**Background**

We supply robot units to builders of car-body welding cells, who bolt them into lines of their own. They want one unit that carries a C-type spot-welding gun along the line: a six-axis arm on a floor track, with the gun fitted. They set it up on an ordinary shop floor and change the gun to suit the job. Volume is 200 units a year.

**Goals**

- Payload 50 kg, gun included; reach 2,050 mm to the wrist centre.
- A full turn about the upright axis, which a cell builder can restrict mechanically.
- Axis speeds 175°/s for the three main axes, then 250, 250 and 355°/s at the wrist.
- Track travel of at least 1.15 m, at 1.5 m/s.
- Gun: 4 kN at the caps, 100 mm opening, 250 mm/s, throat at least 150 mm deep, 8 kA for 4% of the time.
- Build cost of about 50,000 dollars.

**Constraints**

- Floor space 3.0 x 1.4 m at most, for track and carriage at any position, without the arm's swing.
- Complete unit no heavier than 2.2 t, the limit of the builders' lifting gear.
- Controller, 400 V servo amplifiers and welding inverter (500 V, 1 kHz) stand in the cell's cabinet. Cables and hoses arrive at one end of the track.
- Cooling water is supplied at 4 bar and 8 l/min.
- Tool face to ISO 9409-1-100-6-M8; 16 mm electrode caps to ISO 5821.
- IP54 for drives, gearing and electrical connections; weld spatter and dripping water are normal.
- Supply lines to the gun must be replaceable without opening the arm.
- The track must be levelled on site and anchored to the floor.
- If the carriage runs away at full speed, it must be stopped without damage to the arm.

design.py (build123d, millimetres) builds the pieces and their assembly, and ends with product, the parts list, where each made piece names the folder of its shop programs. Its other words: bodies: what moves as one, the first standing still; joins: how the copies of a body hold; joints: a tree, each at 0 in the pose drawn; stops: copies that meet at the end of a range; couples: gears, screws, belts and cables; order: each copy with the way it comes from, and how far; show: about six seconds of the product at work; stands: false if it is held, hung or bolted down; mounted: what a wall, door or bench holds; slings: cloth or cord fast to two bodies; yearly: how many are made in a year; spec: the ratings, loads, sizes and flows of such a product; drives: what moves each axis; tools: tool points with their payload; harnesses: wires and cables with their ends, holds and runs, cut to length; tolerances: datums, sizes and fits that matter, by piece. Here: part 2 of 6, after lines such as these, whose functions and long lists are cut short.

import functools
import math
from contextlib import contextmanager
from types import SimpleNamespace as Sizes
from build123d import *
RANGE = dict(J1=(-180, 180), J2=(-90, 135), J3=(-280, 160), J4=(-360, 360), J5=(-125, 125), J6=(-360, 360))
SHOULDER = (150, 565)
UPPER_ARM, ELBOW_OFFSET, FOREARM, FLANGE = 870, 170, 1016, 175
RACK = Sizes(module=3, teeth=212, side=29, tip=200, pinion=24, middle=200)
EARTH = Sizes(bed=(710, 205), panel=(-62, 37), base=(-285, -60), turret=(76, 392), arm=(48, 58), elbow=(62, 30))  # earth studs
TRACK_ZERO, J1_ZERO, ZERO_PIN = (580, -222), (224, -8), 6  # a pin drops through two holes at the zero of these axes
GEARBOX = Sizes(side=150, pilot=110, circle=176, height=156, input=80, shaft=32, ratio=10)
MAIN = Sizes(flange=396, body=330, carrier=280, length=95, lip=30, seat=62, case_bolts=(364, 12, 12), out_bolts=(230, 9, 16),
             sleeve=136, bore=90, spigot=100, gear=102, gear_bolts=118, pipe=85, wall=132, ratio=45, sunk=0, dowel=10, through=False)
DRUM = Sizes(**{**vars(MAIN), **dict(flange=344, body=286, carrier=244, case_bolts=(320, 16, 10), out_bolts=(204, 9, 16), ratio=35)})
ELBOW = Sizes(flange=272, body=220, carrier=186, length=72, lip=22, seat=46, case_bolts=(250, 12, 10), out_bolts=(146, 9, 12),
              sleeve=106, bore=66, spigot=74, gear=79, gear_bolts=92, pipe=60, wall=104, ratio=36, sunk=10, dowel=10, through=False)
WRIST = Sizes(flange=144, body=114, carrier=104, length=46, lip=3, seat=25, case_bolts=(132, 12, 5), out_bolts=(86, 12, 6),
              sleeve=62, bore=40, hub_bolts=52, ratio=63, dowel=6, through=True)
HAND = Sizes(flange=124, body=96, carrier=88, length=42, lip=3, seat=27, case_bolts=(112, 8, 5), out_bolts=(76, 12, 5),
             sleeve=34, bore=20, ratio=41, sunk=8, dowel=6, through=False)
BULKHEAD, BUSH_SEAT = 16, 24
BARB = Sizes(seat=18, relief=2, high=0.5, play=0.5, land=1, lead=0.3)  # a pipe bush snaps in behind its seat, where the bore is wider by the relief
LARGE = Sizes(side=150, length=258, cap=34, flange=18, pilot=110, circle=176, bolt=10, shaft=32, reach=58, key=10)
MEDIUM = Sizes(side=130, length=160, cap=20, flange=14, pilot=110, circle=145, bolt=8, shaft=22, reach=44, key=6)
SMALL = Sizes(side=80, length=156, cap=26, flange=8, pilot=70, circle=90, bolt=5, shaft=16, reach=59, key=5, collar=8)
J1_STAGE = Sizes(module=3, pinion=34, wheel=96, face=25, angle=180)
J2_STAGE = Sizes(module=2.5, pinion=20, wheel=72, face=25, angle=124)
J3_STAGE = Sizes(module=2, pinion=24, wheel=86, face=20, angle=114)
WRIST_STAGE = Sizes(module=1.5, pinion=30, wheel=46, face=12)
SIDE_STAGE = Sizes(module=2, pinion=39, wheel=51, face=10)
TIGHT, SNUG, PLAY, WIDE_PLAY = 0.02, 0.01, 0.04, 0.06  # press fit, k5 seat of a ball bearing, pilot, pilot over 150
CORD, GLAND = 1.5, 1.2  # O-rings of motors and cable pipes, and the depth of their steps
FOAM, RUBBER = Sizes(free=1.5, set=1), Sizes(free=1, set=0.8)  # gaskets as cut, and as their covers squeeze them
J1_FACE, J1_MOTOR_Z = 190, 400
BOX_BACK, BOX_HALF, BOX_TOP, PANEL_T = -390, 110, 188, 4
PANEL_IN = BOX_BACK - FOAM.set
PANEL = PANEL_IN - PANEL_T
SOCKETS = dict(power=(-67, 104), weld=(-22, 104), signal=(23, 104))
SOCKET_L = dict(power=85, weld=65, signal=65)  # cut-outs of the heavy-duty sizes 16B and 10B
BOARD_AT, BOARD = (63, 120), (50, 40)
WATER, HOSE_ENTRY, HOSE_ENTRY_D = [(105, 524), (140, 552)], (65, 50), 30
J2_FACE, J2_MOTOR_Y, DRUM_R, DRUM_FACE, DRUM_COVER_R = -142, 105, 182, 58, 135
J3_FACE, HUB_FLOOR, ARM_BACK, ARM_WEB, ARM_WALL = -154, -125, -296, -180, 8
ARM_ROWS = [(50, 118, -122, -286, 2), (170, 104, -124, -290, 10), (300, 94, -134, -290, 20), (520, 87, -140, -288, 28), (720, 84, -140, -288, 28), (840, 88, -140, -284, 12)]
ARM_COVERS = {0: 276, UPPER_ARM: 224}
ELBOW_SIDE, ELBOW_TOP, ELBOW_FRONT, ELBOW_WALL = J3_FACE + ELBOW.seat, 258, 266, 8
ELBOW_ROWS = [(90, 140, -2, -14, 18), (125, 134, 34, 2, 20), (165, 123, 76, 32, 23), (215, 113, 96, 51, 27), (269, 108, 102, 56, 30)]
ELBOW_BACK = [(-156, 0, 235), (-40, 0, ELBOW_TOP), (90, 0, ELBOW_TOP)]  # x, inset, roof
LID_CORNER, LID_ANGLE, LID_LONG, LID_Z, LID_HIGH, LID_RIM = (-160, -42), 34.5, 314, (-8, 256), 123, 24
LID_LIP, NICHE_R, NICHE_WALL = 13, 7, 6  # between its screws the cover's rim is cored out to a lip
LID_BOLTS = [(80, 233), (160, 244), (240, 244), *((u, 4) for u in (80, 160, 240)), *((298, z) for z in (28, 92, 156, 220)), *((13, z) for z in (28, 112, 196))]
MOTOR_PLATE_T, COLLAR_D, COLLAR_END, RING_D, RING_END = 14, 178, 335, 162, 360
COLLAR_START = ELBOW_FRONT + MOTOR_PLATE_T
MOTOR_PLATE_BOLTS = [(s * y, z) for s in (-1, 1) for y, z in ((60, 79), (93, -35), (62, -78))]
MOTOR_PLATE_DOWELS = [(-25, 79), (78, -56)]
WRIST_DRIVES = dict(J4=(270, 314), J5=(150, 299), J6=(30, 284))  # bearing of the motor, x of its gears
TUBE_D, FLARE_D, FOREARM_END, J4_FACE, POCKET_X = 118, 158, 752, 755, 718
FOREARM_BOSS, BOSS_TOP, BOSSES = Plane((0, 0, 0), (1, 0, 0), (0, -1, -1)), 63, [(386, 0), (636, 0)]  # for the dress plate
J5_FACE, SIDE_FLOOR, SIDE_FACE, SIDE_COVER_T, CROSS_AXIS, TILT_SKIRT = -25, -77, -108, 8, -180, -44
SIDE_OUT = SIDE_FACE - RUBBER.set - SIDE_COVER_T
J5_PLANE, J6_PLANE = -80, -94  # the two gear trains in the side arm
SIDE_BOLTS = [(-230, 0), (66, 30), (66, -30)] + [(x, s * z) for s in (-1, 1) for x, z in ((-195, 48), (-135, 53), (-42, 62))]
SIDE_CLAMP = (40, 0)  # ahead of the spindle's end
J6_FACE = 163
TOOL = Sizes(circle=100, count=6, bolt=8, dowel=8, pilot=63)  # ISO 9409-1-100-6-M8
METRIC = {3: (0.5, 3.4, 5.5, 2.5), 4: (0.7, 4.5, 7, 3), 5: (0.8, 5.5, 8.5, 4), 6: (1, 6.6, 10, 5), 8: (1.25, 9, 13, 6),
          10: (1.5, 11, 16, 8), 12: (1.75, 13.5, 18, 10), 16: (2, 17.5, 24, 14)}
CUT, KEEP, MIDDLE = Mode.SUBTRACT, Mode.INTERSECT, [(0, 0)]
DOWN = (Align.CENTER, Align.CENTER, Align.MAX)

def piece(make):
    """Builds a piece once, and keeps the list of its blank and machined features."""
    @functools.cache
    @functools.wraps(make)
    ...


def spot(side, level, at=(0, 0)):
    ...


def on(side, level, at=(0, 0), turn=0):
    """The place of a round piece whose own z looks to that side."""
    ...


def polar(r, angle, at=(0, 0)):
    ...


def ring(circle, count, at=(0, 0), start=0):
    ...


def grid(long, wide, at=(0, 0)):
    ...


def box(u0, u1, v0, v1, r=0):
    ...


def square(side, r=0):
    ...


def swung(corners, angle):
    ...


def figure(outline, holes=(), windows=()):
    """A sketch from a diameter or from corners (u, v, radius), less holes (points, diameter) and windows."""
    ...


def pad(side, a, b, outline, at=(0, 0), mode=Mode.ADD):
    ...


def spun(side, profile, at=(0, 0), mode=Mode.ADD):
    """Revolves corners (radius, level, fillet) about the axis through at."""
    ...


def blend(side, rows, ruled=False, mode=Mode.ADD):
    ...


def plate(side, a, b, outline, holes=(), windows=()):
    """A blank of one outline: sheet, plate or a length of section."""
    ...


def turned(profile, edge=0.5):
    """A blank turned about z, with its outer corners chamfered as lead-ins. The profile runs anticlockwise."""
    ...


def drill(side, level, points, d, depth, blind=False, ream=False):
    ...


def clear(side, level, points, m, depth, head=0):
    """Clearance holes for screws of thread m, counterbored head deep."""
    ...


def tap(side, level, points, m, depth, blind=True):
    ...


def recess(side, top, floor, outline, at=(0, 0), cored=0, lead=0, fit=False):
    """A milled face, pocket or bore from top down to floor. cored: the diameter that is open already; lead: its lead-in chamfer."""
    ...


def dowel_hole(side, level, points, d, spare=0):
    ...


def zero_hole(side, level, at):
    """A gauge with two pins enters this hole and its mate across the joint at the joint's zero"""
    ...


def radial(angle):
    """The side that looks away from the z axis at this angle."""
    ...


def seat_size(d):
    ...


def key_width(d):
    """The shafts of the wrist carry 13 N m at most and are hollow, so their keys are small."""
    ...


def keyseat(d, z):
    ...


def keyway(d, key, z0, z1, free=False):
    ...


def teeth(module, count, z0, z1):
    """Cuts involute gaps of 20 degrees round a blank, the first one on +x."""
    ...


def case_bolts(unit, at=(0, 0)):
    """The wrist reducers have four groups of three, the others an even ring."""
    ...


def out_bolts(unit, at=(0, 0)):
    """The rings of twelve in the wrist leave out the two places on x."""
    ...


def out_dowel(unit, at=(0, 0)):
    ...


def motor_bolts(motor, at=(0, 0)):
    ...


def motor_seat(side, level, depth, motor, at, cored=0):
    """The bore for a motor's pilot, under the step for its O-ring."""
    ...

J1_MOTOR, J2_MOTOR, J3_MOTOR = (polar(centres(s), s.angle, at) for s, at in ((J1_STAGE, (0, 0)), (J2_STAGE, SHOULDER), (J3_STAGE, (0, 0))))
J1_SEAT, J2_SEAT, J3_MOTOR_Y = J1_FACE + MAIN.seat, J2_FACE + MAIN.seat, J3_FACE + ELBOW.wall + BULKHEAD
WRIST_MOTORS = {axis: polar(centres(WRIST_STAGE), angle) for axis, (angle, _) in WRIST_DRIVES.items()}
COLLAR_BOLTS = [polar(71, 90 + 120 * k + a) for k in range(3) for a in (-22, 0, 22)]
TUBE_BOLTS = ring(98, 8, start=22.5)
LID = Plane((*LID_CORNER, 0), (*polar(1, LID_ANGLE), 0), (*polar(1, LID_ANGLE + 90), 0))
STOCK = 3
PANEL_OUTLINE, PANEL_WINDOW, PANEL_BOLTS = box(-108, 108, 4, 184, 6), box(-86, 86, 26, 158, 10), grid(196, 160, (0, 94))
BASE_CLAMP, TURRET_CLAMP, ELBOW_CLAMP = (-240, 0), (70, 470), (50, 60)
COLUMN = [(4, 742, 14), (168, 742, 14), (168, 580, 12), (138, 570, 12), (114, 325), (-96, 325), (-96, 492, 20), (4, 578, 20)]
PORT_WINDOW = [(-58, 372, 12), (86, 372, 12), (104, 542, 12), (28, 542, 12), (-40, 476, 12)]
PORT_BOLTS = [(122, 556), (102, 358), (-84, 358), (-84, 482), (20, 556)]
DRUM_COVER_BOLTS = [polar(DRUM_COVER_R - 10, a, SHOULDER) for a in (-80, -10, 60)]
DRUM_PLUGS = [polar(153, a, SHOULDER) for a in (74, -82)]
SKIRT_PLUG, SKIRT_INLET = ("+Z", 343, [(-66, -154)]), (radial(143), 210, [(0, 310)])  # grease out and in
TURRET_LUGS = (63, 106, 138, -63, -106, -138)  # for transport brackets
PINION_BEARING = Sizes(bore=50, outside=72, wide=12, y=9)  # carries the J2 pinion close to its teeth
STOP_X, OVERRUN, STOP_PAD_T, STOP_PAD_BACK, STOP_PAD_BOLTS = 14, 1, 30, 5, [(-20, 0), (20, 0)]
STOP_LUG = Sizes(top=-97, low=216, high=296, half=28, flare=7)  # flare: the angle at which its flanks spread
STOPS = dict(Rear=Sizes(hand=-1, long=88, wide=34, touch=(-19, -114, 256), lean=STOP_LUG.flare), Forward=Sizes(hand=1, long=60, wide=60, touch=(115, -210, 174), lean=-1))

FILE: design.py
def stop_seat(stop):
    """The face of the turret that carries a pad."""
    s = stop.hand
    face = Pos(SHOULDER[0], 0, SHOULDER[1]) * Rot(0, RANGE["J2"][s > 0] + s * OVERRUN, 0) * Pos(stop.touch) * Rot(0, s * stop.lean, 0)
    return Plane(face * Location(Plane((s * STOP_PAD_T, 0, 0), (0, 0, 1), (-s, 0, 0))))


def horn(stop, *root):
    """The outline of the horn under a pad: the two ends of its seat, and the corners of its root."""
    return [(p.X, p.Z, 3) for p in (spot(stop_seat(stop), 0, (s * (stop.long / 2 + 2), 0)) for s in (-1, 1))] + [(*corner, 6) for corner in root]


def drum_cover_outline(gap):
    with BuildSketch() as outline:
        with Locations(SHOULDER):
            Circle(DRUM_COVER_R - gap)
        add(figure([(0, 750), (172 + gap, 750), (172 + gap, 574 - gap, 14), (143 + gap, 564 - gap), (126 + gap, 400), (0, 400)]), mode=CUT)
        fillet([outline.vertices().sort_by_distance(p)[0] for p in ((172, 700), (128, 430), (143 + gap, 564 - gap))], 11)
    return outline.sketch


@functools.cache
def turret_skin():
    with BuildPart() as skin:
        spun("Z", [(0, J1_SEAT - STOCK), (208, J1_SEAT - STOCK), (207, 292, 6), (198, 298, 6), (195, 340, 22), (0, 348)])
        blend("Z", [(325, box(-140, 186, -74, 128, 84)), (375, box(-100, 200, -73, 78, 58)), (420, box(-82, 258, -72, 55, 44)), (500, box(-56, 318, -71, 48, 34))])
        spun("Y", [(0, J2_SEAT - STOCK), (DRUM_R, J2_SEAT - STOCK), (DRUM_R + 24, -5, 160), (DRUM_R + 17, DRUM_FACE, 10), (0, DRUM_FACE)], SHOULDER)
        pad("Y", 20, J2_MOTOR_Y + STOCK, COLUMN)
        blend("Z", [(268, box(-258, -110, -62, 62, 45)), (370, box(-277, -100, -82, 82, 16)), (J1_MOTOR_Z + STOCK, box(-277, -100, -82, 82, 16))], ruled=True)
        pad(SKIRT_INLET[0], 185, SKIRT_INLET[1], 32, *SKIRT_INLET[2])
        for angle in TURRET_LUGS:
            pad("Z", 256, 296, swung([(190, -28), (230, -20, 5), (230, 20, 5), (190, 28)], angle))
        rear, forward = STOPS.values()  # the horns of the J2 stops
        pad("Y", -132, -96, horn(rear, (-146, 485), (-110, 330), (-54, 330)))
        pad("Y", -100, -30, [(-102, 330), (-102, 440, 20), (-58, 496), (-58, 330)])
        blend("Y", [(-241, horn(forward, (172, 296), (126, 344))), (-179, horn(forward, (136, 261), (50, 332))), (-120, [(105, 340, 3), (150, 315, 3), (130, 261, 6), (50, 332, 6)])], ruled=True)
    return skin.part


@functools.cache
def turret_room():
    j1_wall, j2_wall = J1_FACE + MAIN.wall, J2_FACE + MAIN.wall
    with BuildPart() as room:
        pad("Y", j2_wall + BULKHEAD, 44, 372, SHOULDER)
        pad("Y", j2_wall + BULKHEAD, 92, [(-72, 340, 10), (100, 340, 10), (120, 560, 10), (20, 560, 10), (-46, 480, 10)])
        pad("Y", -30, 110, 90, J2_MOTOR, CUT)
        for at in DRUM_PLUGS:
            pad("Y", -30, 60, 28, at, CUT)
        pad("Y", 80, 150, PORT_WINDOW)
        pad("Y", 30, 100, drum_cover_outline(22))
        spun("Z", [(0, 200), (162, 200), (162, 288), (182, 290, 5), (182, j1_wall, 8), (46, j1_wall), (46, j1_wall + BULKHEAD), (66, j1_wall + BULKHEAD + 4, 5), (56, 392, 15), (0, 398)])
        spun("Z", [(0, 286), (57, 286, 4), (62, 350, 20), (62, 386, 4), (51, 393), (51, 440), (0, 440)], J1_MOTOR)
        spun("Y", [(0, -140), (140, -140), (140, -45), (178, -43, 6), (186, j2_wall, 8), (46, j2_wall), (46, 20), (0, 20)], SHOULDER)
        pad("Y", -40, 150, 66, J2_MOTOR)
    return room.part


@piece
def make_turret():
    with BuildPart() as turret:
        add(turret_skin())
        add(turret_room(), mode=CUT)
        for side, unit, face, rim, at in (("-Z", MAIN, J1_FACE, 424, (0, 0)), ("-Y", DRUM, J2_FACE, 2 * DRUM_R + 3, SHOULDER)):
            seat, wall = face + MAIN.seat, face + MAIN.wall
            recess(side, seat - STOCK, seat, rim, at, cored=unit.body - 10)
            recess(side, seat, face + unit.length + 4, unit.body + WIDE_PLAY, at, cored=unit.body - 10, lead=1)
            tap(side, seat, case_bolts(unit, at), unit.case_bolts[2], 22)
            recess(side, wall - 1, wall + 10, MAIN.pipe + 15, at, cored=88, fit=True)
        for side, level, depth, at, outline in (("+Z", J1_MOTOR_Z, 13, J1_MOTOR, box(-290, -118, -92, 92, 12)), ("+Y", J2_MOTOR_Y, 8, J2_MOTOR, box(-112, 184, 346, 758, 12))):
            recess(side, level + STOCK, level, outline)
            motor_seat(side, level, depth, LARGE, at, cored=62)
            tap(side, level, motor_bolts(LARGE, at), 10, 20)
        mouth = PINION_BEARING.y + PINION_BEARING.wide + 3
        recess("+Y", J2_MOTOR_Y - 8, mouth, PINION_BEARING.outside + 3, J2_MOTOR, cored=62, fit=True)
        recess("+Y", mouth, PINION_BEARING.y - 2, PINION_BEARING.outside, J2_MOTOR, cored=62, fit=True)
        tap("+Y", J2_MOTOR_Y, PORT_BOLTS, 5, 9)
        tap("+Y", J2_FACE + MAIN.wall + BULKHEAD, [TURRET_CLAMP], 8, 9)
        tap("+Y", J2_FACE + MAIN.wall + BULKHEAD, [EARTH.turret], 8, 11)
        recess("+Y", DRUM_FACE, DRUM_FACE - 4, drum_cover_outline(0))
        tap("+Y", DRUM_FACE - 4, DRUM_COVER_BOLTS, 4, 10, blind=False)
        recess("+Y", DRUM_FACE + 12, DRUM_FACE, 22, DRUM_PLUGS[1])
        tap("+Y", DRUM_FACE, DRUM_PLUGS, 16, 14)
        drill("+Y", DRUM_FACE, DRUM_PLUGS, 10, 80)
        tap(*SKIRT_PLUG, 16, 21, blind=False)
        tap(*SKIRT_INLET, 16, 30, blind=False)
        for angle in TURRET_LUGS:
            tap(radial(angle), 230, [(0, 276)], 10, 16)
        for stop in STOPS.values():
            tap(stop_seat(stop), 0, STOP_PAD_BOLTS, 6, 14)
        tap("+Z", COLUMN[0][1], [(138, 80)], 8, 10)
        zero_hole("-X", SHOULDER[0] - DRUM_R - 4, (-74, SHOULDER[1]))
    return turret.part


def arm_section(half, inner, outer, x, inset=0):
    """Six corners, with a ridge along the inner and the outer face."""
    half, inner, outer, r = half - inset, inner - inset, outer + inset, 42 - inset
    return [(x, outer, 60), (x + half, outer + 14, r), (x + half, inner - 22, r), (x, inner, 40), (x - half, inner - 22, r), (x - half, outer + 14, r)]


def arm_cover_bolts(z):
    return ring(ARM_COVERS[z] - 16, 6, (0, z))


def stop_lug(over):
    low, high, narrow = STOP_LUG.low - over, STOP_LUG.high + over, STOP_LUG.half + over
    wide = narrow + (high - low) * math.tan(math.radians(STOP_LUG.flare))
    return [(STOP_X + x, z, 6) for x, z in ((-narrow, low), (0, low + 12), (narrow, low), (wide, high), (0, high - 16), (-wide, high))]


HUB_CLAMP = (-68, 25)


@functools.cache
def upper_arm_skin():
    with BuildPart() as skin:
        blend("Z", [(z, arm_section(*row)) for z, *row in ARM_ROWS])
        spun("Y", [(0, ARM_BACK - STOCK), (141, ARM_BACK - STOCK), (153, -185, 120), (DRUM_R, -122, 40), (DRUM_R, J2_SEAT), (0, J2_SEAT)])
        spun("Y", [(0, ARM_BACK - STOCK), (116, ARM_BACK - STOCK), (137, -215, 150), (137, -132), (0, -132)], (0, UPPER_ARM))
        blend("Y", [(-165, stop_lug(26)), (STOP_LUG.top - STOPS["Rear"].wide, stop_lug(0)), (STOP_LUG.top, stop_lug(0))], ruled=True)
    return skin.part


@functools.cache
def upper_arm_room():
    with BuildPart() as room:
        blend("Z", [(z, arm_section(*row, ARM_WALL)) for z, *row in ARM_ROWS])
        pad("Y", ARM_WEB - STOCK, -100, 2 * DRUM_R + 8, mode=CUT)
        pad("Y", ARM_WEB - STOCK, -100, 262, (0, UPPER_ARM), CUT)
        pad("X", 98, 130, box(-262, -170, 122, 222, 15), mode=CUT)  # a thicker wall meets the forward stop
        for z, mouth, belly in ((0, 121, 143), (UPPER_ARM, 95, 126)):
            pad("Y", ARM_BACK - 10, ARM_BACK + 20, ARM_COVERS[z] + 8, (0, z), CUT)
            spun("Y", [(0, ARM_BACK - 40), (mouth, ARM_BACK - 40), (mouth, ARM_BACK + 22), (mouth + 13, ARM_BACK + 26, 6), (belly, ARM_WEB - STOCK - 1, 8), (0, ARM_WEB - STOCK - 1)], (0, z))
        spun("Y", [(0, -200), (40, -200), (40, J2_FACE + 6), (144, J2_FACE + 6), (144, HUB_FLOOR + 3), (171, HUB_FLOOR + 3), (171, -50), (0, -50)])
        spun("Y", [(0, -200), (28, -200), (28, J3_FACE + 6), (110, J3_FACE + 6), (110, -90), (0, -90)], (0, UPPER_ARM))
    return room.part


@piece
def make_upper_arm():
    top = (0, UPPER_ARM)
    with BuildPart() as arm:
        add(upper_arm_skin())
        add(upper_arm_room(), mode=CUT)
        recess("+Y", J2_SEAT, J2_SEAT - STOCK, 2 * DRUM_R + 6, cored=338)
        recess("+Y", J2_SEAT - STOCK, HUB_FLOOR, DRUM.flange + 4, cored=284, fit=True)
        recess("+Y", -132, -135, 278, top, cored=215)
        for unit, face, rim, at in ((DRUM, J2_FACE, HUB_FLOOR, (0, 0)), (ELBOW, J3_FACE, -135, top)):
            recess("+Y", rim, face + 3, unit.body + 8, at, cored=50, fit=True)
            recess("+Y", face + 3, face, unit.carrier + WIDE_PLAY, at, cored=50, lead=0.5)
            recess("+Y", face, ARM_WEB + BARB.seat, unit.pipe + BARB.relief, at, cored=50)
            clear("+Y", face, out_bolts(unit, at), unit.out_bolts[2], face - ARM_WEB)
            dowel_hole("+Y", face, out_dowel(unit, at), unit.dowel)
            recess("-Y", ARM_BACK - STOCK, ARM_BACK, ARM_COVERS[at[1]] + 16, at, cored=185)
            recess("-Y", ARM_WEB - STOCK - 1, ARM_WEB, unit.out_bolts[0] + 32, at, cored=50)
            recess("-Y", ARM_WEB, ARM_WEB + BUSH_SEAT, unit.pipe, at, cored=50, lead=0.5)
            tap("-Y", ARM_BACK, arm_cover_bolts(at[1]), 5, 11)
        tap("+Y", J2_FACE, [HUB_CLAMP], 8, J2_FACE - ARM_WEB, blind=False)
        tap("-Y", ARM_WEB, [EARTH.arm], 8, 12)
        zero_hole("-X", -DRUM_R, (-94, 0))
        zero_hole("+X", 137, (-143, UPPER_ARM))
    return arm.part


def elbow_section(flank, foot, keel, r, inset=0, drop=0, roof=ELBOW_TOP):
    left, right, top = flank - inset, ELBOW_SIDE + 1 + inset, roof - inset - drop
    foot, keel = foot + inset * 0.7 - drop, keel + inset - drop
    return [(right, foot, r - inset), (-52 + inset / 3, keel, 24), (52 - inset / 3, keel, 24), (left, foot, r - inset), (left, top, r - inset), (right, top, r - inset)]


def lid_outline(inset=0, r=22):
    u0, u1, z0, z1 = inset, LID_LONG - inset * 1.3, LID_Z[0] + inset, LID_Z[1] - inset
    return lid_section(u0, u1, z0, z1, r, 24)


def lid_section(u0, u1, z0, z1, r, fall):
    """The roof falls toward the back."""
    return [(u0, z0, r), (u1, z0, r), (u1, z1, r), (u0 + 0.47 * (u1 - u0), z1), (u0, z1 - fall, r)]


OUTLET = (58, -68)  # the gun's supply leaves through the roof
ELBOW_PLUGS = [polar(90, -60), polar(90, -120)]  # grease in and out
MOTOR_WINDOW = [(-42, -99, 8), (42, -99, 8), (42, -14, 4), (92, -14, 8), (92, 70.5, 8), (-92, 70.5, 8), (-92, -14, 8), (-42, -14, 4)]


def outlet_slot(over):
    return box(-38 - over, 38 + over, -17 - over, 17 + over, 15 + over)


@functools.cache
def elbow_skin():
    rear = ELBOW_ROWS[0][1:]
    with BuildPart() as skin:
        blend("X", [(x, elbow_section(*row)) for x, *row in ELBOW_ROWS])
        blend("X", [(x, elbow_section(*rear, inset, roof=roof)) for x, inset, roof in ((-166, 9, 234), (-163, 3, 234), *ELBOW_BACK)], ruled=True)
        pad(LID, STOCK, 250, box(-150, 450, -100, 350), mode=CUT)
        spun("Y", [(0, ELBOW_SIDE - STOCK), (138, ELBOW_SIDE - STOCK), (138, -74, 15), (118, -38, 15), (64, -30, 15), (44, 46, 30), (0, 50)])
        for x, y0, y1 in ((212, -88, 48), (-36, -96, 12)):  # pads for equipment
            blend("Z", [(ELBOW_TOP - 7, box(x - 19, x + 19, y0 - 2, y1 + 2, 14)), (ELBOW_TOP + 12, box(x - 14, x + 14, y0, y1, 12))])
    return skin.part


@functools.cache
def elbow_room():
    wall = J3_FACE + ELBOW.wall
    with BuildPart() as room:
        blend("X", [(x, elbow_section(*row, ELBOW_WALL)) for x, *row in ELBOW_ROWS])
        blend("X", [(x, elbow_section(*ELBOW_ROWS[0][1:], ELBOW_WALL, roof=roof)) for x, _, roof in ELBOW_BACK], ruled=True)
        pad("X", ELBOW_FRONT - 26, 300, square(700), mode=CUT)
        pad(LID, -20, 250, box(-150, 340, -100, 350), mode=CUT)
        pad("Y", -130, J3_MOTOR_Y, 240, mode=CUT)
        pad("Y", -130, -78, 280, mode=CUT)
        pad(LID, -26, 40, lid_outline(LID_RIM))
        pad("Y", -58, J3_MOTOR_Y + STOCK, square(MEDIUM.side + 2, 12), J3_MOTOR, CUT)
        pad("Y", -130, -50, 80, J3_MOTOR, CUT)
        pad("X", 130, ELBOW_FRONT + 40, MOTOR_WINDOW, (0, ELBOW_OFFSET))
        spun("Y", [(0, -150), (107, -150), (107, wall, 6), (33, wall), (33, J3_MOTOR_Y + 1), (54, J3_MOTOR_Y + 2), (38, 24, 22), (0, 27)])
        pad("Y", -80, 0, 60, J3_MOTOR)
        for at in (*motor_bolts(MEDIUM, J3_MOTOR)[2:], EARTH.elbow):  # bosses keep these threads out of the grease
            pad("Y", wall - 3, wall + 1, 20, at, CUT)
    return room.part


@piece
def make_elbow_housing():
    wall = J3_FACE + ELBOW.wall
    with BuildPart() as housing:
        add(elbow_skin())
        add(elbow_room(), mode=CUT)
        recess("-Y", ELBOW_SIDE - STOCK, ELBOW_SIDE, 284, cored=210)
        recess("-Y", ELBOW_SIDE, J3_FACE + ELBOW.length + 3, ELBOW.body + WIDE_PLAY, cored=210, lead=1)
        tap("-Y", ELBOW_SIDE, case_bolts(ELBOW), 10, 19)
        recess("-Y", wall - 1, wall + 10, ELBOW.pipe + 15, cored=62, fit=True)
        recess("+Y", J3_MOTOR_Y + STOCK + 12, J3_MOTOR_Y, square(MEDIUM.side + 8, 12), J3_MOTOR)
        motor_seat("+Y", J3_MOTOR_Y, 7, MEDIUM, J3_MOTOR, cored=56)
        tap("+Y", J3_MOTOR_Y, motor_bolts(MEDIUM, J3_MOTOR), 8, 13)
        tap("+Y", J3_MOTOR_Y + 1, ELBOW_PLUGS, 10, BULKHEAD + 2, blind=False)
        tap("+Y", J3_MOTOR_Y, [ELBOW_CLAMP], 8, 9)
        tap("+Y", J3_MOTOR_Y, [EARTH.elbow], 8, 12)
        zero_hole("+X", 138, (-98, 0))
        recess("+X", ELBOW_FRONT + STOCK, ELBOW_FRONT, box(-130, 130, 35, 280, 42))
        tap("+X", ELBOW_FRONT, [(y, z + ELBOW_OFFSET) for y, z in MOTOR_PLATE_BOLTS], 8, 18)
        dowel_hole("+X", ELBOW_FRONT, [(y, z + ELBOW_OFFSET) for y, z in MOTOR_PLATE_DOWELS], 8)
        recess(LID, STOCK, 0, box(-30, LID_LONG + 40, -35, 280, 42))
        tap(LID, 0, LID_BOLTS, 6, 13)
        tap("+Z", ELBOW_TOP + 12, [(212, -72), (212, 32), (-36, -80), (-36, -4)], 8, 12)
        recess("+Z", ELBOW_TOP, ELBOW_TOP - ELBOW_WALL - 1, outlet_slot(0), OUTLET)
    return housing.part


def niche(u, z, r):
    """Round a screw of the cover, open to the rim."""
    return swung(box(-r, 40, -r, r, r - 0.5), 180 if u < 20 else 0 if u > 290 else 90 if z > 200 else 270)


@functools.cache
def elbow_cover_skin():
    with BuildPart() as skin:
        blend("Y", [(-STOCK, lid_outline(-0.3)), (8, lid_outline(0.3)), (LID_HIGH - 7, lid_section(116, 160, 18, 214, 16, 3.5)), (LID_HIGH, lid_section(127, 147, 26, 206, 7, 1.6))], ruled=True)
        for at in LID_BOLTS:
            pad("Y", 11, LID_HIGH, niche(*at, NICHE_R), at, CUT)
    return skin.part


@functools.cache
def elbow_cover_room():
    with BuildPart() as room:
        blend("Y", [(-30, lid_outline(LID_LIP - 1, 10)), (12, lid_outline(LID_LIP + 1, 10)), (85, lid_section(94, 190, 20, 216, 14, 8)), (LID_HIGH - 7, lid_section(125, 149, 26, 206, 8, 2))], ruled=True)
        for at in LID_BOLTS:  # a boss behind each niche
            pad("Y", -40, LID_HIGH, niche(*at, NICHE_R + NICHE_WALL), at, CUT)
    return room.part


@piece
def make_elbow_cover():
    with BuildPart() as cover:
        add(elbow_cover_skin())
        add(elbow_cover_room(), mode=CUT)
        recess("-Y", -STOCK, 0, box(-20, LID_LONG + 20, -30, 280, 42))
        clear("+Y", 11, LID_BOLTS, 6, 11, head=1)
    return cover.part


FOREARM_BEARING = 690

@functools.cache
def forearm_skin():
    with BuildPart() as skin:
        spun("X", [(0, RING_END - STOCK), (TUBE_D / 2 + 3.5, RING_END - STOCK), (TUBE_D / 2 - 0.5, 650, 150), (FLARE_D / 2, 728, 60),
                   (FLARE_D / 2, FOREARM_END + STOCK), (0, FOREARM_END + STOCK)])
        ends = [(RING_END - STOCK + 1.5, -80), (RING_END - STOCK, 0), (RING_END - STOCK + 1.5, 80)]  # draft
        pad("Y", -90, 90, ends + [(RING_END + FOREARM_END - x, -z) for x, z in ends], mode=KEEP)
        for at in BOSSES:
            with Locations(on(FOREARM_BOSS, BOSS_TOP, at)):
                Cone(24, 9, 13, align=DOWN)
        blend("Z", [(-66, box(RING_END + 4, RING_END + 20, 16, 34, 3)), (-36, box(RING_END + 2, RING_END + 24, 12, 37, 4))])  # tab for the witness mark
    return skin.part


@functools.cache
def forearm_room():
    with BuildPart() as room:
        spun("X", [(0, RING_END - 52), (36, RING_END - 50), (36, 388, 5), (51, 410, 20), (51, 660, 20), (30, 684, 4), (30, 712), (53, 712), (53, 734), (68, 734),
                   (68, FOREARM_END + 50), (0, FOREARM_END + 53)])
    return room.part


@piece
def make_forearm():
    seat, floor = J4_FACE - WRIST.seat, J4_FACE - WRIST.length - 2
    with BuildPart() as forearm:
        add(forearm_skin())
        add(forearm_room(), mode=CUT)
        for side in ("+Y", "-Y", "+Z", "-Z"):  # pockets for the wrist's screws
            s = 1 if side[0] == "+" else -1
            recess(side, s * FLARE_D / 2, s * (TUBE_D / 2 + 0.5), box(636, POCKET_X, -23, 23, 6.5))
        tap(FOREARM_BOSS, BOSS_TOP, BOSSES[:1], 8, 15)
        tap(FOREARM_BOSS, BOSS_TOP, BOSSES[1:], 8, 13, blind=False)
        recess("-X", RING_END - STOCK, RING_END, 130, cored=68)
        recess("-X", RING_END, RING_END + 5, 78 + PLAY, cored=68, lead=0.5)
        tap("-X", RING_END, TUBE_BOLTS, 8, 18)
        recess("+X", FOREARM_END + STOCK, FOREARM_END, FLARE_D + 8, cored=130)
        recess("+X", FOREARM_END, seat, WRIST.flange + 1, cored=100)
        recess("+X", seat, floor, WRIST.body + PLAY, cored=56, lead=0.5)
        recess("+X", floor, FOREARM_BEARING, 68, cored=56, lead=0.5)
        clear("+X", seat, case_bolts(WRIST), 5, seat - POCKET_X)
        zero_hole("-Z", -FLARE_D / 2 - 0.5, (FOREARM_END - 8, 0))
    return forearm.part


def side_arm_outline(inset=0):
    with BuildSketch() as outline:
        with BuildLine():
            rear, front, lean = 58 - inset, 82 - inset, math.degrees(math.asin(24 / -CROSS_AXIS))
            a, b = CenterArc((0, 0), front, -90 - lean, 180 + 2 * lean), CenterArc((CROSS_AXIS, 0), rear, 90 + lean, 180 - 2 * lean)
            Line(a @ 1, b @ 0)
            Line(b @ 1, a @ 0)
        make_face()
    return outline.sketch


def gear_pocket(inset=0):
    with BuildSketch() as outline:
        for x, r in ((CROSS_AXIS, 44), (CROSS_AXIS / 2, 56), (0, 44)):
            with Locations((x, 0)):
                Circle(r - inset)
        fillet([v for v in outline.vertices() if abs(v.Y) > 1], 12)
    return outline.sketch


WRIST_BACK, MITRE_BACK, MITRE_HUB = J4_FACE - FOREARM, 39, 56
# Rings that hold bearings in against the mitres' thrust: outside, bore, bolt circle, and the distance of their seat from the apex.
CROSS_RETAINER, HAND_RETAINER, RETAINER_T = Sizes(d=87, bore=63, circle=79, seat=73), Sizes(d=61, bore=36, circle=51, seat=114), 2.5
TILT_FLANGE = Sizes(d=61, t=4, seat=WRIST.length - J5_FACE, bolts=ring(WRIST.hub_bolts, 4, start=45))  # of the tilt sleeve


@functools.cache
def wrist_body_skin():
    with BuildPart() as skin:
        blend("X", [(WRIST_BACK - 5, box(-79, 79, -79, 79, 77)), (-228, box(-80, 77, -77, 77, 73)), (-185, box(-84, 66, -69, 69, 60)),
                    (-152, box(-88, 44, -60, 60, 44)), (-125, box(-90, -8, -57, 57, 30)), (-92, box(-92, -48, -56, 56, 18))])
        blend("Y", [(SIDE_FACE - STOCK, side_arm_outline(0)), (-57, side_arm_outline(-2)), (J5_FACE - WRIST.seat + STOCK, side_arm_outline(5))], ruled=True)
    return skin.part


@functools.cache
def wrist_body_room():
    with BuildPart() as room:
        spun("X", [(0, WRIST_BACK - 45), (32, WRIST_BACK - 45), (32, CROSS_AXIS + 24, 12), (0, CROSS_AXIS + 24)])
        pad("Y", SIDE_FACE - 40, SIDE_FLOOR - STOCK, gear_pocket(STOCK))
        pad("Y", -100, -12, 62, (CROSS_AXIS, 0))
        spun("Y", [(0, -100), (26, -100), (26, -69), (54, -69), (54, -10), (0, -10)])
    return room.part


@piece
def make_wrist_body():
    seat = J5_FACE - WRIST.seat
    with BuildPart() as body:
        add(wrist_body_skin())
        add(wrist_body_room(), mode=CUT)
        recess("-Y", SIDE_FACE - STOCK, SIDE_FACE, side_arm_outline(-6))
        recess("-Y", SIDE_FACE, SIDE_FLOOR, gear_pocket(), fit=True)
        recess("-Y", SIDE_FLOOR, -CROSS_RETAINER.seat, CROSS_RETAINER.d + 1, (CROSS_AXIS, 0), cored=58)
        recess("-Y", -CROSS_RETAINER.seat, -20, 70, (CROSS_AXIS, 0), cored=58)
        recess("-Y", -CROSS_RETAINER.seat, -MITRE_BACK, 72, (CROSS_AXIS, 0), cored=68, lead=0.5)
        tap("-Y", -CROSS_RETAINER.seat, ring(CROSS_RETAINER.circle, 3, (CROSS_AXIS, 0)), 3, 7)
        recess("-Y", SIDE_FLOOR, 3 - TILT_FLANGE.seat, TILT_FLANGE.d + 3, cored=48)
        drill("-Y", SIDE_FLOOR, [(CROSS_AXIS / 2, 0)], 12, 21, blind=True, ream=True)
        clear("-Y", SIDE_FACE, case_bolts(WRIST), 5, seat - SIDE_FACE, head=seat - SIDE_FACE - 12)
        tap("-Y", SIDE_FACE, SIDE_BOLTS, 4, 10)
        recess("+Y", seat + 12, seat, 190, cored=104)
        recess("+Y", seat, J5_FACE - WRIST.length - 1, WRIST.body + PLAY, cored=48, lead=0.5)
        recess("+Y", 78, 70, 22, (-205, 0))
        tap("+Y", 70, [(-205, 0)], 10, 12)
        drill("+Y", 70, [(-205, 0)], 6, 38)
        recess("-X", WRIST_BACK - 5, WRIST_BACK - 2, FLARE_D + 12, cored=60)
        recess("-X", WRIST_BACK - 2, WRIST_BACK, WRIST.carrier + PLAY, cored=60, lead=0.5)
        recess("-X", WRIST_BACK, CROSS_AXIS - 20, 70, cored=60)
        recess("-X", WRIST_BACK, CROSS_AXIS - MITRE_BACK, 72, cored=68, lead=0.5)
        tap("-X", WRIST_BACK, out_bolts(WRIST), 6, 14)
        dowel_hole("-X", WRIST_BACK, out_dowel(WRIST), WRIST.dowel)
        zero_hole("-Z", -79, (WRIST_BACK + 6, 0))
        zero_hole("+Z", 85, (0, -62))
    return body.part


NECK_WALL = 6  # between the J6 reducer's grease and the relief in which the side arm swings
J6_BEARINGS, TILT_PLUGS = (44, HAND_RETAINER.seat - 12), [(88, -24), (88, 24)]
NECK_R, NECK_SCREWS = 64, [Plane((128, 0, 0), (1, 0, 0), (0, *polar(1, angle))) for angle in (16, -60)]  # two screws blank the threads for a hose bracket


@functools.cache
def tilt_housing_skin():
    with BuildPart() as skin:
        blend("Y", [(TILT_SKIRT - STOCK, box(-88, 88, -88, 88, 86)), (-24, box(-86, 96, -85, 85, 80)), (20, box(-80, 116, -73, 73, 58)),
                    (58, box(-74, 120, -63, 63, 40)), (76, box(-60, 108, -44, 44, 26))], ruled=True)
        spun("X", [(0, 50), (44, 50), (56, 96, 20), (NECK_R, 120, 10), (NECK_R, J6_FACE - HAND.seat + STOCK), (0, J6_FACE - HAND.seat + STOCK)])
        for x, y, z in ((-22, 20, 73), (50, 44, 67)):  # two niches in each flank
            for s in (-1, 1):
                pad("Y", y, 80, 9, (x, s * z), CUT)
    return skin.part


@functools.cache
def tilt_housing_room():
    with BuildPart() as room:
        blend("Y", [(-4, box(-73, 92, -69, 69, 58)), (52, box(-65, 106, -54, 54, 32)), (66, box(-54, 100, -38, 38, 20))], ruled=True)
        pad("X", 38, 130, 60, mode=CUT)
        pad("Y", TILT_SKIRT - 40, 10, 56)
        pad("X", 0, 180, 34)
    return room.part


@piece
def make_tilt_housing():
    seat, floor = J6_FACE - HAND.seat, J6_FACE - HAND.length - 2
    with BuildPart() as housing:
        add(tilt_housing_skin())
        add(tilt_housing_room(), mode=CUT)
        recess("-Y", -65, TILT_SKIRT, box(-96, floor - NECK_WALL, -96, 96, 12))
        recess("-Y", TILT_SKIRT, J5_FACE - 2, WRIST.flange + 3, cored=50)
        recess("-Y", J5_FACE - 2, J5_FACE, WRIST.carrier + PLAY, cored=50, lead=0.5)
        tap("-Y", J5_FACE, out_bolts(WRIST), 6, 14)
        dowel_hole("-Y", J5_FACE, out_dowel(WRIST), WRIST.dowel)
        zero_hole("+Z", 87, (0, -37))
        zero_hole("+Z", NECK_R, (119, 0))
        recess("+X", seat + STOCK, seat, 136, cored=30)
        recess("+X", seat, floor, HAND.body + PLAY, cored=30, lead=0.5)
        recess("+X", floor, HAND_RETAINER.seat, HAND_RETAINER.d + 1, cored=30)
        recess("+X", HAND_RETAINER.seat, 17, 40, cored=30)
        recess("+X", HAND_RETAINER.seat, J6_BEARINGS[0], 42, cored=38, lead=0.5)
        tap("+X", HAND_RETAINER.seat, ring(HAND_RETAINER.circle, 3), 3, 7)
        tap("+X", seat, case_bolts(HAND), 5, 11)
        tap("+Y", 76, TILT_PLUGS, 10, 12, blind=False)
        for side in NECK_SCREWS:
            tap(side, NECK_R, MIDDLE, 6, 9)
    return housing.part


# ================================================================ covers and plates of the arm
BOARD_T, BOARD_HOLES = 1.6, grid(BOARD[0] - 10, BOARD[1] - 10)[::2]
BOARD_BOLTS = [(BOARD_AT[0] - v, BOARD_AT[1] + u) for u, v in BOARD_HOLES]  # the board stands upright, above the hoses
SOCKET_BOLTS = [p for name, at in SOCKETS.items() for p in grid(32, SOCKET_L[name] + 18, at)]


def gasket(side, level, outline, bolts, m, window, sheet=FOAM):
    """Drawn as it is cut: what its cover squeezes out of it stands in the two faces"""
    middle = level + (sheet.set if side[0] == "+" else -sheet.set) / 2
    with BuildPart() as seal:
        plate(side[1], middle - sheet.free / 2, middle + sheet.free / 2, outline, [(bolts, METRIC[m][1])], [window])
    return seal.part


@piece
def make_panel_gasket():
    return gasket("-X", BOX_BACK, PANEL_OUTLINE, PANEL_BOLTS, 6, PANEL_WINDOW)


@piece
def make_connector_panel():
    with BuildPart() as panel:
        plate("X", PANEL, PANEL_IN, PANEL_OUTLINE, [(PANEL_BOLTS, 6.6), ([HOSE_ENTRY], HOSE_ENTRY_D), ([EARTH.panel], 9)],
              [[(*corner, 3) for corner in grid(35, SOCKET_L[name], at)] for name, at in SOCKETS.items()])
        tap("-X", PANEL, SOCKET_BOLTS, 4, PANEL_T, blind=False)
        tap("-X", PANEL, BOARD_BOLTS, 3, PANEL_T, blind=False)
    return panel.part


@piece
def make_backup_board():
    with BuildPart() as board:
        plate("Z", 0, BOARD_T, grid(*BOARD), [(BOARD_HOLES, 3.2)])
    return board.part


JUNCTION, JUNCTION_SIZE, JUNCTION_PLUG = (-12, 420), (124, 128, 62), (10, 440)
JUNCTION_BOLTS = grid(80, 84, (JUNCTION[0] + 4, JUNCTION[1]))[::2]
PORT_OUTLINE, PORT_FACE = [(-92, 350, 4), (110, 350, 4), (131, 564, 4), (14, 564, 4), (-92, 488, 4)], J2_MOTOR_Y + FOAM.set + PANEL_T


@piece
def make_port_gasket():
    return gasket("+Y", J2_MOTOR_Y, PORT_OUTLINE, PORT_BOLTS, 5, PORT_WINDOW)


@piece
def make_port_cover():
    with BuildPart() as cover:
        plate("Y", PORT_FACE - PANEL_T, PORT_FACE, PORT_OUTLINE, [(PORT_BOLTS, 5.5), ([JUNCTION_PLUG], 44)])
        tap("+Y", PORT_FACE, JUNCTION_BOLTS, 4, PANEL_T, blind=False)
    return cover.part


@piece
def make_drum_gasket():
    return gasket("+Y", DRUM_FACE - 4, drum_cover_outline(2.5), DRUM_COVER_BOLTS, 4, drum_cover_outline(21))


LINE_CLAMP, LINE_CLAMP_H = (162, 520), 22.5
LINE_CLAMP_BOLTS = [(LINE_CLAMP[0], LINE_CLAMP[1] + s * 15) for s in (-1, 1)]


@piece
def make_drum_cover():
    with BuildPart() as cover:
        plate("Y", DRUM_FACE - 4 + FOAM.set, DRUM_FACE, drum_cover_outline(2.5), [(DRUM_COVER_BOLTS, 4.5)])
        tap("+Y", DRUM_FACE, LINE_CLAMP_BOLTS, 4, 4 - FOAM.set, blind=False)
    return cover.part


def arm_cover(z):
    with BuildPart() as cover:
        plate("Y", ARM_BACK - FOAM.set - 3, ARM_BACK - FOAM.set, ARM_COVERS[z], [([(x, v - z) for x, v in arm_cover_bolts(z)], 5.5)])
    return cover.part


def arm_gasket(z):
    return gasket("-Y", ARM_BACK, ARM_COVERS[z], [(x, v - z) for x, v in arm_cover_bolts(z)], 5, ARM_COVERS[z] - 32)


@piece
def make_shoulder_gasket():
    return arm_gasket(0)


@piece
def make_arm_top_gasket():
    return arm_gasket(UPPER_ARM)


@piece
def make_elbow_gasket():
    return gasket("+Y", 0, lid_outline(2), LID_BOLTS, 6, lid_outline(LID_RIM - 2))


@piece
def make_side_gasket():
    return gasket("-Y", SIDE_FACE, side_arm_outline(1), SIDE_BOLTS, 4, gear_pocket(), RUBBER)


@piece
def make_shoulder_cover():
    return arm_cover(0)


@piece
def make_arm_top_cover():
    return arm_cover(UPPER_ARM)


DOG_T = 15


@piece
def make_stop_dog():
    with BuildSketch() as outline:
        Circle(222)
        add(figure(box(200, 268, -34, 2, 4)))
        Circle(MAIN.body / 2 + 2, mode=CUT)
        add(figure([(0, 0), polar(320, -14), polar(320, 36)]), mode=KEEP)
    with BuildPart() as dog:  # it passes over the base's boss, to which a cell that wants less than 360 degrees bolts its stop block
        plate("Z", -DOG_T, 0, outline.sketch)
        clear("+Z", 0, case_bolts(MAIN)[:2], 12, DOG_T)
        drill("+Z", 0, [J1_ZERO], ZERO_PIN, DOG_T, ream=True)
    return dog.part


DOWELS = ring(108, 3, start=90)[:2]


@piece
def make_motor_plate():
    with BuildPart() as wall:
        plate("X", ELBOW_FRONT, COLLAR_START, elbow_section(*ELBOW_ROWS[-1][1:], drop=ELBOW_OFFSET))
        for at in WRIST_MOTORS.values():
            motor_seat("-X", ELBOW_FRONT, 5, SMALL, at)
            recess("+X", COLLAR_START, ELBOW_FRONT + 4, 50, at)  # each motor comes out with its pinion
            tap("-X", ELBOW_FRONT, motor_bolts(SMALL, at), 5, 9.5)
        recess("+X", COLLAR_START, COLLAR_START - 6, 22, lead=0.5)
        recess("+X", COLLAR_START - 6, COLLAR_START - 7, 19)
        clear("+X", COLLAR_START, MOTOR_PLATE_BOLTS, 8, MOTOR_PLATE_T)
        tap("+X", COLLAR_START, COLLAR_BOLTS, 8, MOTOR_PLATE_T, blind=False)
        drill("+X", COLLAR_START, DOWELS, 6, 8, blind=True, ream=True)
        dowel_hole("-X", ELBOW_FRONT, MOTOR_PLATE_DOWELS, 8, 1)
    return wall.part


COLLAR_L, RING_L = COLLAR_END - COLLAR_START, RING_END - COLLAR_END
COLLAR_PLUGS = [("-Y", -1, (16, 14)), (radial(130), 1, (0, 14))]  # grease in and out


@piece
def make_gear_case():
    with BuildPart() as case:
        turned([(40, 0), (COLLAR_D / 2, 0), (COLLAR_D / 2, COLLAR_L - 5), (COLLAR_D / 2 - 4, COLLAR_L), (40, COLLAR_L)])
        for at in WRIST_MOTORS.values():
            recess("-Z", 0, COLLAR_L - 6, 53, at)
            recess("-Z", COLLAR_L - 6, COLLAR_L - 1.5, 14, at)  # for the head of the pinion's screw
        clear("-Z", 0, COLLAR_BOLTS, 8, COLLAR_L)
        drill("-Z", 0, DOWELS, 6, 10, blind=True, ream=True)
        for side, s, at in COLLAR_PLUGS:
            tap(side, s * COLLAR_D / 2, [at], 10, 26, blind=False)
        tap(radial(58), COLLAR_D / 2, [(0, 12)], 6, 8)
    return case.part


@piece
def make_bearing_ring():
    with BuildPart() as collar:
        turned([(34, -4), (40 - PLAY / 2, -4), (40 - PLAY / 2, 0), (RING_D / 2, 0), (RING_D / 2, RING_L), (39, RING_L), (39, RING_L + 4), (30, RING_L + 4), (30, 12), (34, 12)])
        clear("+Z", RING_L, COLLAR_BOLTS, 8, RING_L, head=12)
        clear("-Z", 0, TUBE_BOLTS, 8, RING_L, head=10)
        for angle in range(15, 360, 30):  # for a pin spanner
            drill(radial(angle), RING_D / 2, [(0, 9)], 5, 3, blind=True)
    return collar.part


@piece
def make_side_cover():
    with BuildPart() as cover:
        plate("Y", SIDE_OUT, SIDE_OUT + SIDE_COVER_T, side_arm_outline(1))
        clear("-Y", SIDE_OUT, SIDE_BOLTS, 4, SIDE_COVER_T)
        tap("-Y", SIDE_OUT, [SIDE_CLAMP], 8, SIDE_COVER_T, blind=False)  # for a hose clamp, set with thread sealant
    return cover.part


# The arm's harness ends on a plate under the forearm. From its socket and hose coupling on, the dress pack is changed by itself
DRESS_T, DRESS_SOCKET, DRESS_COUPLING = 4, (511, 13), (524, -20)
DRESS_SOCKET_BOLTS, COUPLING_BOLTS = grid(24, 51, (-20, 0))[::2], ring(62, 2)


@piece
def make_dress_plate():
    (rear, _), (front, _) = BOSSES
    with BuildPart() as sheet:
        plate("Z", 0, DRESS_T, [(rear - 14, -14, 8), (475, -30, 8), (565, -30, 8), (front + 14, -14, 8), (front + 14, 14, 8), (520, 45, 8), (465, 45, 8), (rear - 14, 14, 8)], [(BOSSES, 9)])
        tap("+Z", DRESS_T, [(x + u, y + v) for (x, y), bolts in ((DRESS_SOCKET, DRESS_SOCKET_BOLTS), (DRESS_COUPLING, COUPLING_BOLTS)) for u, v in bolts], 4, DRESS_T, blind=False)
    return sheet.part


def retainer(size):
    with BuildPart() as keeper:
        plate("Z", size.seat, size.seat + RETAINER_T, size.d, [(MIDDLE, size.bore), (ring(size.circle, 3), 3.4)])
    return keeper.part


@piece
def make_cross_retainer():
    return retainer(CROSS_RETAINER)


@piece
def make_hand_retainer():
    return retainer(HAND_RETAINER)


@piece
def make_bearing_spacer():
    end = CROSS_AXIS - WRIST_BACK - 0.1
    with BuildPart() as spacer:  # the J4 reducer holds it against the first mitre's bearing
        turned([(31.5, MITRE_HUB), (35.9, MITRE_HUB), (35.9, end), (31.5, end)])
    return spacer.part


TOOL_BOLTS, TOOL_DOWEL = ring(TOOL.circle, TOOL.count, start=30), [polar(TOOL.circle / 2, 60)]


@piece
def make_tool_flange():
    t, seat = FLANGE - J6_FACE, HAND.carrier / 2 + PLAY / 2
    with BuildPart() as flange:  # ISO 9409-1-100-6-M8
        turned([(0, 0), (seat, 0), (seat, -2), (62.5, -2), (62.5, t), (TOOL.pilot / 2, t), (TOOL.pilot / 2, t - 6), (0, t - 6)])
        clear("+Z", t, out_bolts(HAND), 5, t, head=6)
        dowel_hole("-Z", 0, out_dowel(HAND), HAND.dowel)
        zero_hole("+Y", 62.5, (0, 5))
        tap("+Z", t, TOOL_BOLTS, TOOL.bolt, t + 2, blind=False)
        drill("+Z", t, TOOL_DOWEL, TOOL.dowel, 8, blind=True, ream=True)
    return flange.part


# ================================================================ gears, shafts and pipes
def blank(module, count, face, bore):
    r, tip, edge = bore / 2, module * (count + 2) / 2, 0.5 if bore > 12 else 0.3
    turned([(r, edge), (r + edge, 0), (tip, 0), (tip, face), (r + edge, face), (r, face - edge)], 0)


def keyed_gear(module, count, face, bore, key, free=False):
    """Pressed on over its key, 0.02 to 0.04 tight."""
    with BuildPart() as gear:
        blank(module, count, face, bore)
        keyway(bore, key, 0, face, free)
        teeth(module, count, 0, face)
    return gear.part


def centre_gear(stage, unit):
    with BuildPart() as gear:
        blank(stage.module, stage.wheel, stage.face, unit.spigot + PLAY)
        clear("+Z", stage.face, ring(unit.gear_bolts, 6), 6, stage.face, head=stage.face - 10)
        teeth(stage.module, stage.wheel, 0, stage.face)
    return gear.part


SLEEVE_DEPTH, SLEEVE_R, SIDE_BORES = 46, 24.5, dict(J5=35 - SNUG, J6=10 - SNUG, idler=32 - SNUG)
HUB_WALL, HUB_L, PINION_PITCH, PINION_WASHER_T = 7, 10, 15, 2


def motor_pinion(stage, face, motor):
    """It slides onto the motor's shaft and key."""
    r, hub, tip, end = (motor.shaft + PLAY) / 2, motor.shaft / 2 + HUB_WALL, stage.module * (stage.pinion + 2) / 2, face + HUB_L
    with BuildPart() as gear:
        turned([(r, 0.5), (r + 0.5, 0), (tip, 0), (tip, face), (hub, face), (hub, end), (r + 0.5, end), (r, end - 0.5)], 0)
        if motor is MEDIUM:  # for a set screw
            tap("-X", -hub, [(0, face + HUB_L / 2)], 5, HUB_WALL + 1, blind=False)
        keyway(motor.shaft, motor.key, 0, end, free=True)
        teeth(stage.module, stage.pinion, 0, face)
    return gear.part


J1_PINION_L, J2_PINION_L = (motor - LARGE.reach - face - MAIN.gear + 1 for motor, face in ((J1_MOTOR_Z, J1_FACE), (J2_MOTOR_Y, J2_FACE)))
J2_COLLAR = J2_MOTOR_Y - LARGE.reach - PINION_BEARING.y
HOB_RELIEF = (21, J2_COLLAR + 4, J2_PINION_L - J2_STAGE.face - 2)  # radius, from, to


def input_gear(stage, length, neck=None):
    """A pinion on a closed sleeve: z = 0 is the motor shaft's end, to which a screw draws it."""
    r, tip, face = (LARGE.shaft + PLAY) / 2, stage.module * (stage.pinion + 2) / 2, stage.face + 2
    with BuildPart() as gear:
        turned([(r, 0.5 - SLEEVE_DEPTH), (r + 0.5, -SLEEVE_DEPTH), (SLEEVE_R, -SLEEVE_DEPTH), *(neck or [(SLEEVE_R, length - face)]), (tip, length - face), (tip, length),
                (7.5, length), (7.5, 14), (4.5, 14), (4.5, 0), (r, 0)], 0)
        drill("+X", SLEEVE_R, [(0, -6.5)], 12, SLEEVE_R - r + 2)  # the keyway runs out into this hole
        keyway(LARGE.shaft, LARGE.key, -SLEEVE_DEPTH, -5, free=True)
        teeth(stage.module, stage.pinion, length - face, length)
    return gear.part


@piece
def make_j1_centre_gear():
    return centre_gear(J1_STAGE, MAIN)


@piece
def make_j2_centre_gear():
    return centre_gear(J2_STAGE, DRUM)


@piece
def make_j3_centre_gear():
    return centre_gear(J3_STAGE, ELBOW)


@piece
def make_j1_pinion():
    return input_gear(J1_STAGE, J1_PINION_L)


@piece
def make_j2_pinion():
    (r, z0, z1), d, start = HOB_RELIEF, PINION_BEARING.bore, J2_COLLAR - PINION_BEARING.wide
    collar = J2_STAGE.module * (J2_STAGE.pinion + 2) / 2
    return input_gear(J2_STAGE, J2_PINION_L, [(SLEEVE_R, start - 2), *seats((d, start), (d, J2_COLLAR)), (collar, J2_COLLAR), (collar, z0), (r, z0), (r, z1)])


@piece
def make_j3_pinion():
    return motor_pinion(J3_STAGE, J3_STAGE.face + 2, MEDIUM)


@piece
def make_track_pinion():
    return keyed_gear(RACK.module, RACK.pinion, RACK.side + 1, GEARBOX.shaft - TIGHT, 10, free=True)


@piece
def make_wrist_pinion():
    return motor_pinion(WRIST_STAGE, WRIST_STAGE.face, SMALL)


@piece
def make_pinion_spacer():
    """Two on each wrist motor put its pinion in the plane of its wheel; an end screw clamps all three to the shaft's collar."""
    with BuildPart() as spacer:
        turned(grid(5, PINION_PITCH, (SMALL.shaft / 2 + 2.55, PINION_PITCH / 2)))
        keyway(SMALL.shaft, SMALL.key, 0, PINION_PITCH, free=True)
    return spacer.part


@piece
def make_pinion_washer():
    with BuildPart() as washer:
        plate("Z", 0, PINION_WASHER_T, 23, [(MIDDLE, 5.5)])
    return washer.part


MITRE_X = FOREARM + CROSS_AXIS
SMALL_MITRE = Sizes(teeth=18, face=7, bore=10, front=14, hub=22, end=27, key=20.5)
LARGE_MITRE = Sizes(teeth=32, face=8, bore=22, front=30, hub=35, end=MITRE_HUB, key=49)
# The three shafts in the forearm; z runs back from the mitres' apex. Each has a seat for its wheel, and a key (diameter, z) at its front.
SHAFTS = dict(J4=Sizes(d=48, bore=28, wheel=42, rear=MITRE_X - 313, key=(WRIST.bore, MITRE_X - 718)),
              J5=Sizes(d=25, bore=14, wheel=22, rear=MITRE_X - 298, key=(LARGE_MITRE.bore, LARGE_MITRE.key)),
              J6=Sizes(d=12, bore=0, wheel=10, rear=MITRE_X - COLLAR_START + 6, key=(SMALL_MITRE.bore, SMALL_MITRE.key)))
WHEEL_STOP = {axis: MITRE_X - x - WRIST_STAGE.face for axis, (_, x) in WRIST_DRIVES.items()}  # the shoulder that each wheel is pressed to
J4_NOSE, J4_COLLARS = MITRE_X - J4_FACE + 9, (MITRE_X - FOREARM_BEARING, MITRE_X - COLLAR_END - 12)
J4_WAIST = [(24, J4_COLLARS[0] + 10), (18, J4_COLLARS[0] + 28), (18, J4_COLLARS[1] - 28), (24, J4_COLLARS[1] - 10)]
NEEDLES = {25: (25, 32, 16), 12: (12, 16, 10)}


def seats(*corners):
    """Corners (diameter, z) of a shaft's press seats."""
    return [(seat_size(d) / 2, z) for d, z in corners]


def needle_seat(size, bore, mouth, inward=1):
    """Corners of a needle bearing's seat, from the bore to the mouth."""
    _, d, wide = NEEDLES[size]
    return [(bore / 2, mouth + inward * wide), (d / 2, mouth + inward * wide), (d / 2, mouth)]


def stepped_shaft(profile, keys, bolts=None):
    with BuildPart() as shaft:
        turned(profile, 0.3)
        for key in keys:
            keyseat(*key)
        if bolts:
            clear(*bolts)
    return shaft.part


def shaft_wheel(axis):
    d = SHAFTS[axis].wheel
    return keyed_gear(WRIST_STAGE.module, WRIST_STAGE.wheel, WRIST_STAGE.face, d - SNUG, key_width(d))


def wheel_key(axis):
    return SHAFTS[axis].wheel, WHEEL_STOP[axis] + WRIST_STAGE.face / 2


def drive_shaft(axis, outside, inside):
    s = SHAFTS[axis]
    return stepped_shaft([*outside, (outside[-1][0], WHEEL_STOP[axis]), *seats((s.wheel, WHEEL_STOP[axis]), (s.wheel, s.rear)), *inside], [s.key, wheel_key(axis)])


def mitre_seat(size, d):
    """Corners of a mitre's seat, up to the shoulder of diameter d."""
    r = (size.bore + TIGHT) / 2
    return [(r, size.front), (r, size.end), (d / 2, size.end)]


@piece
def make_j4_wheel():
    return shaft_wheel("J4")


@piece
def make_j5_wheel():
    return shaft_wheel("J5")


@piece
def make_j6_wheel():
    return shaft_wheel("J6")


@piece
def make_j4_shaft():
    """Its nose slides into the reducer; each ball bearing is pressed to a collar from its own end."""
    s, (front, rear), nose = SHAFTS["J4"], J4_COLLARS, (WRIST.bore - PLAY) / 2
    return drive_shaft("J4", [(nose, J4_NOSE), (nose, front - 17.5), *seats((40, front - 17), (40, front)), (s.d / 2, front), *J4_WAIST, (s.d / 2, rear), *seats((45, rear))],
                       needle_seat(25, s.bore, s.rear, -1)[::-1] + needle_seat(25, s.bore, J4_NOSE))


@piece
def make_j5_shaft():
    s = SHAFTS["J5"]
    return drive_shaft("J5", mitre_seat(LARGE_MITRE, s.d), [(s.bore / 2, s.rear), *needle_seat(12, s.bore, LARGE_MITRE.front)])


@piece
def make_j6_shaft():
    s = SHAFTS["J6"]
    return drive_shaft("J6", mitre_seat(SMALL_MITRE, s.d), [(0, s.rear), (0, SMALL_MITRE.front)])


@piece
def make_j5_side_gear():
    return keyed_gear(SIDE_STAGE.module, SIDE_STAGE.pinion, SIDE_STAGE.face, SIDE_BORES["J5"], 4)


@piece
def make_j6_side_gear():
    return keyed_gear(SIDE_STAGE.module, SIDE_STAGE.pinion, SIDE_STAGE.face, SIDE_BORES["J6"], 3)


@piece
def make_idler():
    r, tip, face = SIDE_BORES["idler"] / 2, SIDE_STAGE.module * (SIDE_STAGE.wheel + 2) / 2, SIDE_STAGE.face
    with BuildPart() as gear:  # its bearing is pressed to a lip
        turned([(r - 2, -1.5), (r + 4, -1.5), (r + 4, 0), (tip, 0), (tip, face), (r + 0.5, face), (r, face - 0.5), (r, 0), (r - 2, 0)], 0)
        teeth(SIDE_STAGE.module, SIDE_STAGE.wheel, 0, face)
    return gear.part


IDLER_GAP, GEAR_GAP = J5_PLANE - J6_PLANE - SIDE_STAGE.face, -J5_PLANE - CROSS_RETAINER.seat


@piece
def make_idler_pin():
    """Its collar, two spacers and the side cover keep the idlers' bearings in their planes."""
    root, collar, end = 6 + TIGHT / 2, SIDE_FLOOR - J5_PLANE, SIDE_FLOOR - SIDE_FACE
    return round_piece([(0, -20), (root, -20), (root, 0), (8.5, 0), (8.5, collar), (6, collar), (6, end), (0, end)])


@piece
def make_idler_spacer():
    return round_piece([(6.05, 0), (8.5, 0), (8.5, IDLER_GAP), (6.05, IDLER_GAP)], 0.3)


@piece
def make_gear_spacer():
    return round_piece([(17.55, 0), (21.5, 0), (21.5, GEAR_GAP), (17.55, GEAR_GAP)])


SLEEVE_END, SPINDLE_END = -J5_PLANE + SIDE_STAGE.face + 2, -J6_PLANE + SIDE_STAGE.face + 2
CROSS_KEYS, TILT_KEYS = ([key, (35, -J5_PLANE + 5.5)] for key in (SHAFTS["J5"].key, (WRIST.bore, 50)))
SPINDLE_KEYS, HAND_KEYS = ([SHAFTS["J6"].key, key] for key in ((10, -J6_PLANE + 5.5), (HAND.bore, 136)))
TILT_COLLAR, HAND_COLLAR = 43, 25


def sleeve(outside, keys, bolts=None):
    bore = SHAFTS["J5"].bore
    return stepped_shaft([*outside, *seats((35, SLEEVE_END)), (12, SLEEVE_END), (12, SLEEVE_END - 6), (10.5, SLEEVE_END - 6), (10.5, SLEEVE_END - 8),
                          (bore / 2, SLEEVE_END - 8), *needle_seat(12, bore, LARGE_MITRE.front)], keys, bolts)

@piece
def make_cross_sleeve():
    return sleeve(mitre_seat(LARGE_MITRE, seat_size(35)), CROSS_KEYS)


@piece
def make_tilt_sleeve():
    """Its flange is screwed to the reducer's input: that sets the last pair of mitres, and holds them against their thrust of 130 N."""
    f, r = TILT_FLANGE, TILT_COLLAR / 2
    return sleeve([*seats((WRIST.bore, LARGE_MITRE.front), (WRIST.bore, f.seat)), (f.d / 2, f.seat), (f.d / 2, f.seat + f.t), (r, f.seat + f.t), (r, -J5_PLANE), *seats((35, -J5_PLANE))],
                  TILT_KEYS, ("+Z", f.seat + f.t, f.bolts, 4, f.t))


@piece
def make_spindle():
    return stepped_shaft([(0, SMALL_MITRE.front), *mitre_seat(SMALL_MITRE, seat_size(12)), *seats((12, -J6_PLANE), (10, -J6_PLANE), (10, SPINDLE_END)), (0, SPINDLE_END)], SPINDLE_KEYS)


@piece
def make_hand_shaft():
    d, r, z0, z1 = HAND.bore, HAND_COLLAR / 2, J6_BEARINGS[0] + 12, J6_BEARINGS[1]
    return stepped_shaft([(0, SMALL_MITRE.front), *mitre_seat(SMALL_MITRE, seat_size(d)), *seats((d, z0)), (r, z0), (r, z1), *seats((d, z1), (d, 146)), (0, 146)], HAND_KEYS)


def cable_pipe(unit):
    """Its flange lies between the reducer's output and the next link, where an O-ring seals it and keeps it from turning."""
    r, end = unit.pipe / 2, unit.wall + BULKHEAD - 2
    with BuildPart() as pipe:
        turned([(r - 4, 0), (r + 11.9, 0), (r + 11.9, 5 - GLAND), (r + 10, 5 - GLAND), (r + 10, 5), (r, 5), (r, end), (r - 4, end)], 1.2)
    return pipe.part
